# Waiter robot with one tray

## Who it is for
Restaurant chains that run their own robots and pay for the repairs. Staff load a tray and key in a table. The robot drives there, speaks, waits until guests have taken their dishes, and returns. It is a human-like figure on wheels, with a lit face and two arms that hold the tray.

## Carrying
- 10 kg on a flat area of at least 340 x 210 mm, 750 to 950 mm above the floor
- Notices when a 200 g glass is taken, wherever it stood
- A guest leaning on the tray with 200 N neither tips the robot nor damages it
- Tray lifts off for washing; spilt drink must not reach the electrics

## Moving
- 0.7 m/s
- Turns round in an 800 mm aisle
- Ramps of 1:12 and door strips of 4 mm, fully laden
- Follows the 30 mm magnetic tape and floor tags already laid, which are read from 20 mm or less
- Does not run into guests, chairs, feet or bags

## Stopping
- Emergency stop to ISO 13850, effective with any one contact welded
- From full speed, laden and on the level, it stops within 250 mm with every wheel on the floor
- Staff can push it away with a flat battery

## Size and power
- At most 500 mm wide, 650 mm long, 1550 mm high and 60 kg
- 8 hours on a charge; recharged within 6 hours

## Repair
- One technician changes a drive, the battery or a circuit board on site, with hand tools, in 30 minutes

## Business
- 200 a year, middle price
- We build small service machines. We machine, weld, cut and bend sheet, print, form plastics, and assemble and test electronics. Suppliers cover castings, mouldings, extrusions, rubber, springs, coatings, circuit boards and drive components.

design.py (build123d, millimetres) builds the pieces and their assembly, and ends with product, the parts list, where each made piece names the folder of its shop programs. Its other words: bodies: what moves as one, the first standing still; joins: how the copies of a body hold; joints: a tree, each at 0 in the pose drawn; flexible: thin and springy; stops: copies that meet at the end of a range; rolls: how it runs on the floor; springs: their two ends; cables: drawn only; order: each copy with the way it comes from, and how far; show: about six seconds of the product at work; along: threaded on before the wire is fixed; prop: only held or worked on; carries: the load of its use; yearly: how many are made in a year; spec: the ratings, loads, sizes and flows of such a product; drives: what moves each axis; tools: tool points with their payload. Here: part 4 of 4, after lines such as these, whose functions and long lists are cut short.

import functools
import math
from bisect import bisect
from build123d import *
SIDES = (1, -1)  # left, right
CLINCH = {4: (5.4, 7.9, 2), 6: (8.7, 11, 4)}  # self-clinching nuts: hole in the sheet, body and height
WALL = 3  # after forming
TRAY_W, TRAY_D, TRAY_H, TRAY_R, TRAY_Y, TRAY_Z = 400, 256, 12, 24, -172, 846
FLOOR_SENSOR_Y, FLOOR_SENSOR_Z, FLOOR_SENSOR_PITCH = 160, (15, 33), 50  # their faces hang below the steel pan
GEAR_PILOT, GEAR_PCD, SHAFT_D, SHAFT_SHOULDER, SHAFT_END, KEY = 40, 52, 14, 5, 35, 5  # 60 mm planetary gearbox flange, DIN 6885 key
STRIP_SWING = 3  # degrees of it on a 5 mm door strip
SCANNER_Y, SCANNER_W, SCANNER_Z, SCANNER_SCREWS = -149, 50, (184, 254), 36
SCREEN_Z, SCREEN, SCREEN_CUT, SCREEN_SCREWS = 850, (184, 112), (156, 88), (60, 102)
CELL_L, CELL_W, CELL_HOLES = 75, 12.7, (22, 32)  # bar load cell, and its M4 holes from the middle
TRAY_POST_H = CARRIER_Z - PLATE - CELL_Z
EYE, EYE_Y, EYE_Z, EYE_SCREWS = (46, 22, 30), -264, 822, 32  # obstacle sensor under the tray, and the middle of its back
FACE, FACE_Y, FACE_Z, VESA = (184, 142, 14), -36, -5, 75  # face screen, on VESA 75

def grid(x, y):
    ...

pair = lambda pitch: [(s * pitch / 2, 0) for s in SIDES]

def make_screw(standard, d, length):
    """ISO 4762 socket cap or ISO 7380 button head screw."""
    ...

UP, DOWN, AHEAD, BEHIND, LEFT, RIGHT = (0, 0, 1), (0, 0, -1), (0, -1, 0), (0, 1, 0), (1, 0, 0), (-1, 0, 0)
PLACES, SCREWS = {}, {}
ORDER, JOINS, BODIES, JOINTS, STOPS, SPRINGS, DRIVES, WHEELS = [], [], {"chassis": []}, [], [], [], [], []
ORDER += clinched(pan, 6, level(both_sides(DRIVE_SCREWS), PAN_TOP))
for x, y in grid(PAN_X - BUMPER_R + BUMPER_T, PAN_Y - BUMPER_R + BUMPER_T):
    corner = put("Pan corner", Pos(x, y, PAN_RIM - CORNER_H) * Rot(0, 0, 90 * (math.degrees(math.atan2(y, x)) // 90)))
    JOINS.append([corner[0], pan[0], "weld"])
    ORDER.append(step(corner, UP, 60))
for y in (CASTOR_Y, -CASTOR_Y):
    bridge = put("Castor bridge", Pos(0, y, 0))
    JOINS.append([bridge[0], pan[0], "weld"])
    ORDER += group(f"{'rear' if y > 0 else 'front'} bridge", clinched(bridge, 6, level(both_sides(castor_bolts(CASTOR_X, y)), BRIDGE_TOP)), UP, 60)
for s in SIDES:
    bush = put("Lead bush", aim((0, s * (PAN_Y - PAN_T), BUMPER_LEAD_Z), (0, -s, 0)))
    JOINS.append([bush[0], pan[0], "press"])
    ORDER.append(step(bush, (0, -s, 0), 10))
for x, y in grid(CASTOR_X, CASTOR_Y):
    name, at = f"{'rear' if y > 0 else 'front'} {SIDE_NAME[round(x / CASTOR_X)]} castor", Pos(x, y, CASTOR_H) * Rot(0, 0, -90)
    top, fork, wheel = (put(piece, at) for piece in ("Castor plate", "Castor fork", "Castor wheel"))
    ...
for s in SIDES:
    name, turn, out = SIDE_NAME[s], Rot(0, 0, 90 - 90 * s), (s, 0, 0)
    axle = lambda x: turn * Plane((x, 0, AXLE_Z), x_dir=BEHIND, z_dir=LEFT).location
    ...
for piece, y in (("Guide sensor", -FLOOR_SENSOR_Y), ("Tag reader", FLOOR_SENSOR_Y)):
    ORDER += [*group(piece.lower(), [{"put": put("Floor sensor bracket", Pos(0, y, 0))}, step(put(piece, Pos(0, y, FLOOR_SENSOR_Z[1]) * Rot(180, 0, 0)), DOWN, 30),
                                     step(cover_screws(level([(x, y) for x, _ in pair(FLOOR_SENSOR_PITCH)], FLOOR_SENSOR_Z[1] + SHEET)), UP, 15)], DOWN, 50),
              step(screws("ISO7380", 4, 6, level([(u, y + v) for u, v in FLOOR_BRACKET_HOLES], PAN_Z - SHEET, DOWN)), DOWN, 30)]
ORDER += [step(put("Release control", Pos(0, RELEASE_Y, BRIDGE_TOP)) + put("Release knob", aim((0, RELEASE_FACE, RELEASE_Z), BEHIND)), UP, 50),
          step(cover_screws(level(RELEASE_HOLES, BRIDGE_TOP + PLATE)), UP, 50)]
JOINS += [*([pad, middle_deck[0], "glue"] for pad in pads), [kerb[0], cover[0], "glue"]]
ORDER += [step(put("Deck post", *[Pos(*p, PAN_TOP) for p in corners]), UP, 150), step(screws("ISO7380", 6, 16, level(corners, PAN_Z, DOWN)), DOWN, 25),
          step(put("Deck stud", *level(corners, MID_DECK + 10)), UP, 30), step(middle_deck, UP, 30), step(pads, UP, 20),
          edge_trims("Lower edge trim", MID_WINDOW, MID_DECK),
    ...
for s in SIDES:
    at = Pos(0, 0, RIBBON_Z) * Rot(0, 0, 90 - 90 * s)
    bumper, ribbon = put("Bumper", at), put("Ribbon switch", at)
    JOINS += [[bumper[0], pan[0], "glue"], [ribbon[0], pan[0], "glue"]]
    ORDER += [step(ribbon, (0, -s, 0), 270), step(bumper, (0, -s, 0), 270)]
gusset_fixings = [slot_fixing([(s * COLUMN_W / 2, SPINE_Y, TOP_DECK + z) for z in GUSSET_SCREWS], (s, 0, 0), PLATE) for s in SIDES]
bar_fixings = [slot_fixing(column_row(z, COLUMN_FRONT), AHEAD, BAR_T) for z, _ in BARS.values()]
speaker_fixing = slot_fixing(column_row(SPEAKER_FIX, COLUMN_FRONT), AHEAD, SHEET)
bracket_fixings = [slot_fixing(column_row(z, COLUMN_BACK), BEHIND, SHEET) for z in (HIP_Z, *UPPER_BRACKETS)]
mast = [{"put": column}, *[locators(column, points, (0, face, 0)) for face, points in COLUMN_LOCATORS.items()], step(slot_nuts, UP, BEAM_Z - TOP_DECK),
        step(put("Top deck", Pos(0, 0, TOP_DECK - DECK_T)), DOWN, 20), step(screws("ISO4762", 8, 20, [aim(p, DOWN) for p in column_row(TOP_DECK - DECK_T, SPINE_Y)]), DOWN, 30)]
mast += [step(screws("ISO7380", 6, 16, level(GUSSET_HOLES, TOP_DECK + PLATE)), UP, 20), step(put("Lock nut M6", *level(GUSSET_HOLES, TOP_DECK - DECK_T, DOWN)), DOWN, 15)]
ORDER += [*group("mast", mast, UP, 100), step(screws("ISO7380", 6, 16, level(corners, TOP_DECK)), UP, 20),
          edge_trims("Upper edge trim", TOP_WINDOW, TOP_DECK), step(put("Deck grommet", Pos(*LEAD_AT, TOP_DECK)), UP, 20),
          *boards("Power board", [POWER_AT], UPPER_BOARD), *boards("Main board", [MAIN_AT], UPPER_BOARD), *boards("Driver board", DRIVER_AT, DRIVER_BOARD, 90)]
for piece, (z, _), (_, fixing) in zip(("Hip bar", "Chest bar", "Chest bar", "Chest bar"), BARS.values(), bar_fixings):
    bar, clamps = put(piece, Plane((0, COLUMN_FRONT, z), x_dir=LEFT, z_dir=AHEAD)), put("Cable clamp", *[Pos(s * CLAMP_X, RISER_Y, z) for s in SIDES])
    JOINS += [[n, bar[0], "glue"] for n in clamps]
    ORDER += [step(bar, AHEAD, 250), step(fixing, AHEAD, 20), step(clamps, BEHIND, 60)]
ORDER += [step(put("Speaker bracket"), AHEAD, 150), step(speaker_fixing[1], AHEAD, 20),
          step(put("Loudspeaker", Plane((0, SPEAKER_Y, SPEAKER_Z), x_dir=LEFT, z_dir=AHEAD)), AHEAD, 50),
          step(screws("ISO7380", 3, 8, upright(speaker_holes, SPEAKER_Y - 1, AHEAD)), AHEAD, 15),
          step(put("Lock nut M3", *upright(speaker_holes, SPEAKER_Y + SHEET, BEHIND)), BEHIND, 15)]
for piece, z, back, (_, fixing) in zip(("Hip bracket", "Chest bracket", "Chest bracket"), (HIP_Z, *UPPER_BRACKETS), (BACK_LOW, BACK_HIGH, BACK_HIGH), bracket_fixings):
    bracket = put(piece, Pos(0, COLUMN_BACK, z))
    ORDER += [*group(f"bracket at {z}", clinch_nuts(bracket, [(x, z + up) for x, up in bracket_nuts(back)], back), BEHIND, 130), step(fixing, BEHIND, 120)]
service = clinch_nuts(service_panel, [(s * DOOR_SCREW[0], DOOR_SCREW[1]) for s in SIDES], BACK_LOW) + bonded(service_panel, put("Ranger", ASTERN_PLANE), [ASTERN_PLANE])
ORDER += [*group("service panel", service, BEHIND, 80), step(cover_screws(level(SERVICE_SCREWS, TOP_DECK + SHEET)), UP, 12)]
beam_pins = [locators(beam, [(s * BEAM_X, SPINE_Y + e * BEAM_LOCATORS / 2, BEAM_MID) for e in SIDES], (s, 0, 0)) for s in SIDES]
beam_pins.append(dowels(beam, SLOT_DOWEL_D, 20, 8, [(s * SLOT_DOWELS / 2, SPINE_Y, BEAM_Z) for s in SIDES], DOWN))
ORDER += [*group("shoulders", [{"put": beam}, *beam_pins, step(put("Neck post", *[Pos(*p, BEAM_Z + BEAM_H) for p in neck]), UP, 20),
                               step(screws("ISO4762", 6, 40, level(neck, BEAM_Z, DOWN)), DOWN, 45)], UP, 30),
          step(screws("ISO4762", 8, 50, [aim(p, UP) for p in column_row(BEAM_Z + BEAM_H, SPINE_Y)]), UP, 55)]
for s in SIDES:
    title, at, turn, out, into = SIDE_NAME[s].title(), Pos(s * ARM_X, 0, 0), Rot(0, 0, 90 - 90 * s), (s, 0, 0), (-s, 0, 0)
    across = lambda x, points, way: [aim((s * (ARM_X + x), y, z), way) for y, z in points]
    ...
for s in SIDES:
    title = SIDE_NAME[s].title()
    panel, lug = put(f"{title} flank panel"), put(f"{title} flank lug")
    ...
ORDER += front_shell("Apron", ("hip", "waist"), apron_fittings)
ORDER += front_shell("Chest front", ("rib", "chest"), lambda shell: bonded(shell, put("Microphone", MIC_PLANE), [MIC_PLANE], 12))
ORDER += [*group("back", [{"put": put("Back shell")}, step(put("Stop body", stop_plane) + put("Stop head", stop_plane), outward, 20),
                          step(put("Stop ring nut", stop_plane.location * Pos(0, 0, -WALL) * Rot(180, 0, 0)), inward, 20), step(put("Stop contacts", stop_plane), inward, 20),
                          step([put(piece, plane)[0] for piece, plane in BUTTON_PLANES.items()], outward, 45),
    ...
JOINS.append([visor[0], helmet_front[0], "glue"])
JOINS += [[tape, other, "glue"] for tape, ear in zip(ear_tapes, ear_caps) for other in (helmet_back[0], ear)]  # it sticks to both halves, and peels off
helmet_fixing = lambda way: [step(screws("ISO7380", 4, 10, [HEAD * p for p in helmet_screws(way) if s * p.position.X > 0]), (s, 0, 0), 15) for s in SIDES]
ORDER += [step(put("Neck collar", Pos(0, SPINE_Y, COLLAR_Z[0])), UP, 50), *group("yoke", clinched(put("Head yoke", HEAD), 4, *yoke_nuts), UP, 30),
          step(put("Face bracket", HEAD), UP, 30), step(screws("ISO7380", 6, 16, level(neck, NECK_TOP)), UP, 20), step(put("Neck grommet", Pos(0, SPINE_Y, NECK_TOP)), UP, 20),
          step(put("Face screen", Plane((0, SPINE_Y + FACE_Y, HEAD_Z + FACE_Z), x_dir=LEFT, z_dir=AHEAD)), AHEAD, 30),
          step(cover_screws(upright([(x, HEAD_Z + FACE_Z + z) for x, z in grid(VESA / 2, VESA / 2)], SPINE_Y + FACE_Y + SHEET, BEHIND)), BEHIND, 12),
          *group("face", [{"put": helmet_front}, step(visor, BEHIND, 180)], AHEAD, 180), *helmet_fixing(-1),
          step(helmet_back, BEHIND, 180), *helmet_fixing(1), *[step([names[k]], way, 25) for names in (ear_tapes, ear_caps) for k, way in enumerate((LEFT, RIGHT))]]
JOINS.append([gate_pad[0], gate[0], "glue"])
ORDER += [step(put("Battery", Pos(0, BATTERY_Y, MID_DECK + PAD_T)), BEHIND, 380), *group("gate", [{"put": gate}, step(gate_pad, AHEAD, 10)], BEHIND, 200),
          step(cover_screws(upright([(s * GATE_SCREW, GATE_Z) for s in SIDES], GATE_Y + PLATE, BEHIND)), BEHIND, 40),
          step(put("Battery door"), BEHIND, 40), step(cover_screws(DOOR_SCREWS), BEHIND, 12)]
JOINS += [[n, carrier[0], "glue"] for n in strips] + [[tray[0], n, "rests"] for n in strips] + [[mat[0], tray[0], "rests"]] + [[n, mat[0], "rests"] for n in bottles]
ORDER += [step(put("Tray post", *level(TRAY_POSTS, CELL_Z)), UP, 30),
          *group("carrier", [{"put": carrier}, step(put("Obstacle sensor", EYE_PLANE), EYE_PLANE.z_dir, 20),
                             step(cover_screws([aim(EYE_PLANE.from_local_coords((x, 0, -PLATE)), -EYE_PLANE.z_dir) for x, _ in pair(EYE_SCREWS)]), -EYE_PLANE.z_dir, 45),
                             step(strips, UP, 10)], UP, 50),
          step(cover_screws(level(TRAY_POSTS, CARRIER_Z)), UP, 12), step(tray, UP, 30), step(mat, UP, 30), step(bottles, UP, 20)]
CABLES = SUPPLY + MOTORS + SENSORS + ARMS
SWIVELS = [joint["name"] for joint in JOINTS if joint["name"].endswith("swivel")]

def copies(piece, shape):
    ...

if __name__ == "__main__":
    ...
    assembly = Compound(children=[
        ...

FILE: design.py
        *copies("Button screw M4x12", make_screw("ISO7380", 4, 12)),  # Button screw M4x12
        *copies("Button screw M4x10", make_screw("ISO7380", 4, 10)),  # Button screw M4x10
    ])


def made(material, finish, *names):
    return {name: {"folder": name.lower().replace(" ", "_"), "material": material, "finish": finish} for name in names}


def bought(what, material, finish, grams, threads=()):
    return {"bought": what, "material": material, "finish": finish, "grams": grams, **({"threads": list(threads)} if threads else {})}


def thread(d, pitch, start, end, at=(0, 0), male=False):
    return {"male": male, "d": d, "pitch": pitch, "from": [*at, start], "to": [*at, end]}


GEARMOTOR = ("brushless planetary gear motor 60 mm, 24 V 60 W, 3000 rpm, gearbox 30:1, spring-applied brake 0.1 N m with hand release lever, "
             "Hall sensors and 1000-line encoder")
RELEASE_CONTROL = "rotary control for two Bowden cables, quarter-turn knob with detent, NC position switch 24 V 1 A"
CASTOR = "swivel castor, top plate 60 x 60, 63 x 25 rubber, 85 high, 50 kg"
DRIVE_WHEEL = "flange-mounted drive wheel 150 x 40, polyurethane on aluminium"
STOP_BUTTON = "mushroom emergency stop switch for a 22.3 hole, latching, two NC contacts, 24 V 6 A, with plug"
BUTTON_THREAD = [thread(19, 1, 0, -16, male=True)]
FLOOR_THREADS = [thread(4, 0.7, 0, 7, p) for p in pair(FLOOR_SENSOR_PITCH)]
HANDED = lambda *names: [f"{side} {name}" for name in names for side in ("Left", "Right")]

product = {
    "name": "Restaurant serving robot with tray",
    "yearly": 200,
    "pieces": {
        **made("ABS", "white plastic", "Base cover", "Apron", "Back shell", "Battery door", "Chest front", "Chest back", "Helmet front", "Helmet back", "Ear cap", "Elbow cap",
               *HANDED("outer arm", "inner arm", "foot lug", "hip lug", "waist lug", "rib lug", "chest lug", "flank lug"), "Arm sleeve", "Arm boss",
               "Inner shoulder lug", "Outer shoulder lug"),
        **made("ABS", "#c4c6c9 plastic", "Grille", *HANDED("flank panel")),
        **made("ABS", "black plastic", "Neck collar", "Tray"),
        **made("acrylic", "#08080a plastic", "Visor"),
        **made("foam", "grey", "Ear tape", "Gate pad"),
        **made("foam", "black rubber", "Bumper"),  # skinned sponge, soft enough to close the ribbon switch behind it
        **made("silicone", "#dcdcda plastic", "Tray mat"),
        **made("rubber EPDM", "black rubber", "Stop ring", "Battery pad", "Tray strip"),
        **made("mild steel S235", "black paint", "Chassis pan", "Castor bridge", "Pan corner"),
        **made("aluminium 5052-H32", "black paint", "Scanner wall"),
        **made("mild steel S235", "zinc steel", "Drive plate", "Drive cradle", "End washer", "Battery gate", "Head yoke", *HANDED("arm core")),
        **made("aluminium 5052-H32", "aluminium", "Middle deck", "Top deck", "Battery hood", "Floor sensor bracket", "Service panel", "Gusset", "Hip bar", "Chest bar", "Hip bracket",
               "Chest bracket", "Speaker bracket", "Face bracket", "Tray carrier"),
        **made("aluminium 6063-T6", "aluminium", "Column"),
        **made("aluminium 6061-T6", "aluminium", "Shoulder beam", "Pivot block", "Wheel hub", "Cell stop"),
        **made("free-cutting steel 11SMnPb30", "zinc steel", "Deck post", "Neck post", "Spring bolt"),
        **made("stainless steel 303", "stainless steel", "Pivot pin"),
        **made("spring steel", "blackened steel", "Suspension spring"),
        **made("FR4", "green", "Driver board", "Power board", "Main board"),
        "Gearbox": bought(GEARMOTOR, "steel", "steel", 880, [thread(5, 0.8, 0, -10, p) for p in grid(GEAR_PCD / 8 ** 0.5, GEAR_PCD / 8 ** 0.5)]),
        "Drive motor": bought(GEARMOTOR, "steel", "black paint", 740),
        "Motor brake": bought(GEARMOTOR, "steel", "steel", 240),
        "Motor encoder": bought(GEARMOTOR, "PC", "black plastic", 25),
        "Gearbox shaft": bought(GEARMOTOR, "steel C45", "steel", 76, [thread(5, 0.8, SHAFT_END, SHAFT_END - 12.5)]),
        "Release control": bought(RELEASE_CONTROL, "PA6", "black plastic", 55),
        "Release knob": bought(RELEASE_CONTROL, "PA6", "red plastic", 12),
        "Key": bought("parallel key DIN6885 A 5 x 5 x 20, steel C45", "steel C45", "steel", 3.7),
        "Deck stud": bought("threaded stud M6, 25 long, zinc steel", "mild steel", "zinc steel", 4.4, [thread(6, 1, 0, -25, male=True)]),
        "Neck grommet": bought("rubber grommet for a 36 mm hole, 8 mm groove, 28 bore", "rubber", "black rubber", 7),
        "Deck grommet": bought("rubber grommet for a 20 mm hole, 5 mm groove", "rubber", "black rubber", 3),
        "Lead bush": bought("push-in rubber cable bush for a 12 mm hole, 9.5 bore", "rubber", "black rubber", 0.4),
        "Kerb": bought("self-adhesive EPDM strip 6 x 3, 945 long", "rubber EPDM", "black rubber", 20),
        "Grille membrane": {**bought("self-adhesive waterproof acoustic membrane on polyester mesh, 150 x 180", "PET", "black plastic", 6), "flexible": True},
        "Lower edge trim": bought("rubber edge trim, U section for a 5 mm panel, 150 long", "rubber", "black rubber", 4.5),
        "Upper edge trim": bought("rubber edge trim, U section for a 5 mm panel, 160 long", "rubber", "black rubber", 4.7),
        "Cable clamp": bought("self-adhesive flat cable clamp, 35 wide inside", "PA6", "black plastic", 2.3),
        "Wheel centre": bought(DRIVE_WHEEL, "aluminium", "aluminium", 330),
        "Wheel tyre": bought(DRIVE_WHEEL, "polyurethane rubber", "dark grey rubber", 240),
        "Castor plate": bought(CASTOR, "zinc steel", "zinc steel", 86),
        "Castor fork": bought(CASTOR, "zinc steel", "zinc steel", 105),
        "Castor wheel": bought(CASTOR, "rubber", "grey", 68),
        "Pivot bush": bought("flanged plain bush 10 x 12 x 7, flange 18, plastic", "filled pa6 with solid lubricant", "dark grey plastic", 0.6),
        "Pin clip": {"bought": "DIN6799 8"},
        "Battery": bought("LiFePO4 battery pack 24 V 20 Ah with protection board, 30 A fuse, thermistor and handle", "ABS", "#24407c plastic", 5000),
        "Breaker": bought("thermal circuit breaker and main switch, push-pull, 20 A 50 V DC", "PA6", "black plastic", 45, [thread(16, 1, 0, 9, male=True)]),
        "Charge socket": bought("GX aviation connector, 16 mm panel socket, 3 pins, 125 V, 7 A", "zinc alloy, nickel plated", "nickel", 12, [thread(16, 1, 0, 11.5, male=True)]),
        "Panel nut": bought("panel nut M16 x 1", "brass", "nickel", 1.4, [thread(16, 1, 0, 2)]),
        "Laser scanner": bought("2D laser scanner 5 V 2.5 W, 4 m, class 1", "PC", "black plastic", 160, [thread(3, 0.5, 0, 7, p) for p in pair(SCANNER_SCREWS)]),
        "Guide sensor": bought("magnetic tape guide sensor 12 V 1 W, CAN", "aluminium", "black paint", 90, FLOOR_THREADS),
        "Tag reader": bought("RFID tag reader for mounting on metal, 12 V 1 W, CAN", "ABS", "black plastic", 90, FLOOR_THREADS),
        "Ranger": bought("ultrasonic range sensor module 5 V 0.08 W, 40 kHz, 3 m", "aluminium", "black paint", 9),
        "Obstacle sensor": bought("infrared time-of-flight area sensor 12 V 1.5 W, field 70 x 60 degrees, 2.5 m, with a switching output", "ABS", "#7c7d80 plastic", 40, [thread(4, 0.7, 0, 7, p) for p in pair(EYE_SCREWS)]),
        "Load cell": bought("bar load cell 75 x 12.7 x 12.7, 20 kg, 1 kohm bridge, sealed", "aluminium", "aluminium", 27, [thread(4, 0.7, 0, -CELL_W, (0, s * y)) for s in SIDES for y in CELL_HOLES]),
        "Microphone": bought("electret microphone capsule 9.7 mm", "aluminium", "black paint", 0.8),
        "Ribbon switch": {**bought("pressure-sensitive ribbon switch 14 x 4, 24 V, with 8k2 end resistor", "rubber", "yellow rubber", 75), "flexible": True},
        "Loudspeaker": bought("3 inch loudspeaker, 8 ohm 10 W", "zinc steel", "black paint", 178),
        "Touch screen": bought("7 inch touch panel computer with Wi-Fi, 12 V 10 W", "ABS", "black plastic", 620,
                               [thread(3, 0.5, 0, 6, p) for p in grid(SCREEN_SCREWS[0] / 2, SCREEN_SCREWS[1] / 2)]),
        "Face screen": bought("8 inch open-frame LCD monitor, 12 V 4 W", "steel", "black paint", 450, [thread(4, 0.7, 0, 7, p) for p in grid(VESA / 2, VESA / 2)]),
        "Stop body": bought(STOP_BUTTON, "PA6", "yellow plastic", 14, [thread(22, 1.5, 0, -13, male=True)]),
        "Stop head": bought(STOP_BUTTON, "PA6", "red plastic", 12),
        "Stop ring nut": bought(STOP_BUTTON, "PA6", "black plastic", 2, [thread(22, 1.5, 0, 6)]),
        "Stop contacts": bought(STOP_BUTTON, "PA6", "dark grey plastic", 28),
        "Arm button": bought("push button 19 mm, momentary, black, 24 V 5 A, with plug", "aluminium", "black paint", 16, BUTTON_THREAD),
        "Power button": bought("push button 19 mm, latching, 24 V 5 A, with plug", "stainless steel 304", "stainless steel", 25, BUTTON_THREAD),
        "Reset button": bought("push button 19 mm, momentary, blue, 24 V 5 A, with plug", "aluminium", "#2a5db0 paint", 16, BUTTON_THREAD),
        "Button nut": bought("panel nut M19 x 1", "brass", "nickel", 4, [thread(19, 1, 0, 3)]),
        "Slot nut": bought("T-slot nut for profile, slot 8, M6, drop-in with ball, steel", "mild steel", "zinc steel", 13.8, [thread(6, 1, 1.2, -6.4)]),
        "Board standoff": bought("brass board pillar M3, 10 high, with a 6 mm stud", "brass", "brass", 2, [thread(3, 0.5, 0, -6, male=True), thread(3, 0.5, 10, 2.5)]),
        "Tray post": bought("brass pillar M4, 15 high, with an 8 mm stud", "brass", "brass", 5.5, [thread(4, 0.7, 0, -8, male=True), thread(4, 0.7, TRAY_POST_H, TRAY_POST_H - 6.5)]),
        **{f"Lock nut M{d}": {"bought": f"ISO10511 M{d}"} for d in (3, 6)},
        **{f"Clinch nut M{d}": {"bought": f"CLINCH M{d}"} for d in CLINCH},
        "Insert": {"bought": "INSERT M4x8"},
        "Dowel 8x20": {"bought": "ISO2338 8x20"},
        "Locating pin": bought("shouldered locating pin, round head 5.94 x 5 with lead-in, shank 4 r6 x 6", "stainless steel 304", "stainless steel", 1.6),
        "Diamond pin": bought("shouldered locating pin, diamond head 5.94 x 5 with lead-in, shank 4 r6 x 6", "stainless steel 304", "stainless steel", 1.3),
        "Set screw M5x16": {"bought": "ISO4026 M5x16"},
        "Bottle": {**bought("half-litre drink bottle, full", "PET", "#eef1f2 plastic", 510), "prop": True},
        # The screws of castors, drives, posts, shoulders and cell stops have a locking patch
        **{name: {"bought": f"{standard} M{d}x{length}"} for name, (standard, d, length) in SCREWS.items()},
    },
    "bodies": BODIES,
    "joins": JOINS,
    "joints": JOINTS,
    "stops": STOPS,
    "springs": SPRINGS,
    "drives": DRIVES,
    "rolls": {"along": AHEAD, "wheels": WHEELS},
    "tools": [{"on": "Tray-1", "at": [0, TRAY_Y, TRAY_Z + WALL], "payload_kg": 10}],
    "carries": [{"on": ["Tray mat-1"], "newtons": 100}],
    # Rails: 24 V 15 A from the battery through the 20 A breaker to the power board. A 29.2 V 5 A charger joins it through a MOSFET
    #   that works as a diode (0.1 W) and a 7.5 A fuse.
    #   24 V drives, 7.5 A each, fused, behind two relays in series with nothing across either: to the two driver boards, which make their own
    #     12 V, 5 V and 3.3 V. Behind both, 10 ohms and a 0.3 A resettable fuse charge the drivers, until their own rail pulls in a third relay
    #     that bridges these. Each driver reads its rail, wakes holding its wheel, and has a suppressor for braking energy.
    #   24 V brakes, 0.25 A each, fused, behind the first drive relay and a power relay of their own, so that either closes them: a 3 mm lead to each.
    #     Before each start the controller closes one channel at a time and reads both rails, and so finds a welded contact in any of the three.
    #   12 V 3 A, from the power board's converter behind the power button: panel computer, face screen (through it) and main board.
    #   5 V 3 A and 3.3 V, from the main board: scanner, rangers and amplifier; controller and load cells.
    # Each motor (3.2 A, 6.4 A peak): its driver's half bridges, by the 6 mm lead; its Hall sensors and encoder by the 5 mm lead beside it.
    # Emergency stop: one contact in the coil of each drive relay, by a 4 mm lead. It drops a latch too, which only the reset button picks up.
    # Hand release: a 5 mm Bowden cable to each brake; its switch, on a 3 mm lead, opens the stop circuit while the brakes are held off.
    # Bumpers: the main board watches each one's end resistor. A broken lead drops the relays; so does a touch on the side that leads,
    #   and the robot can then back off. The controller opens all relays while the robot stands or the charger is plugged in.
    # To the main board: scanner and panel computer (serial), guide sensor, tag reader and drivers (CAN), ten rangers (two chains and one lead
    #   to each hand, on four 5 V branches of an I2C switch), load cells (one lead to each arm), bumpers, arm buttons and obstacle sensor
    #   (inputs), loudspeaker. Microphone and face screen: to the panel computer. Only sockets with the same pins are alike.
    "cables": CABLES,
    "order": ORDER,
    # It travels at up to 0.7 m/s and stops for what scanner, rangers or the obstacle sensor see; the last watches the floor from 0.4 m ahead.
    "show": [
        {"move": {"roll": 400}, "seconds": 1.3},
        {"move": {"roll": 460, "left suspension": STRIP_SWING, "right suspension": STRIP_SWING}, "seconds": 0.3, "steady": True},
        {"move": {"roll": 520, "left suspension": 0, "right suspension": 0}, "seconds": 0.3, "steady": True},
        {"move": {"roll": 1100}, "seconds": 1.5},
        {"move": {"roll": 1100}, "seconds": 0.6},
        {"move": {"roll": 1020, **{name: 180 for name in SWIVELS}}, "seconds": 1.2},
        {"move": {"roll": 880}, "seconds": 1.4, "steady": True}],
    "spec": {"size": [498, 572, 1395], "grams": 50000, "volts": 24, "watts": 60, "run_hours": 8},
}
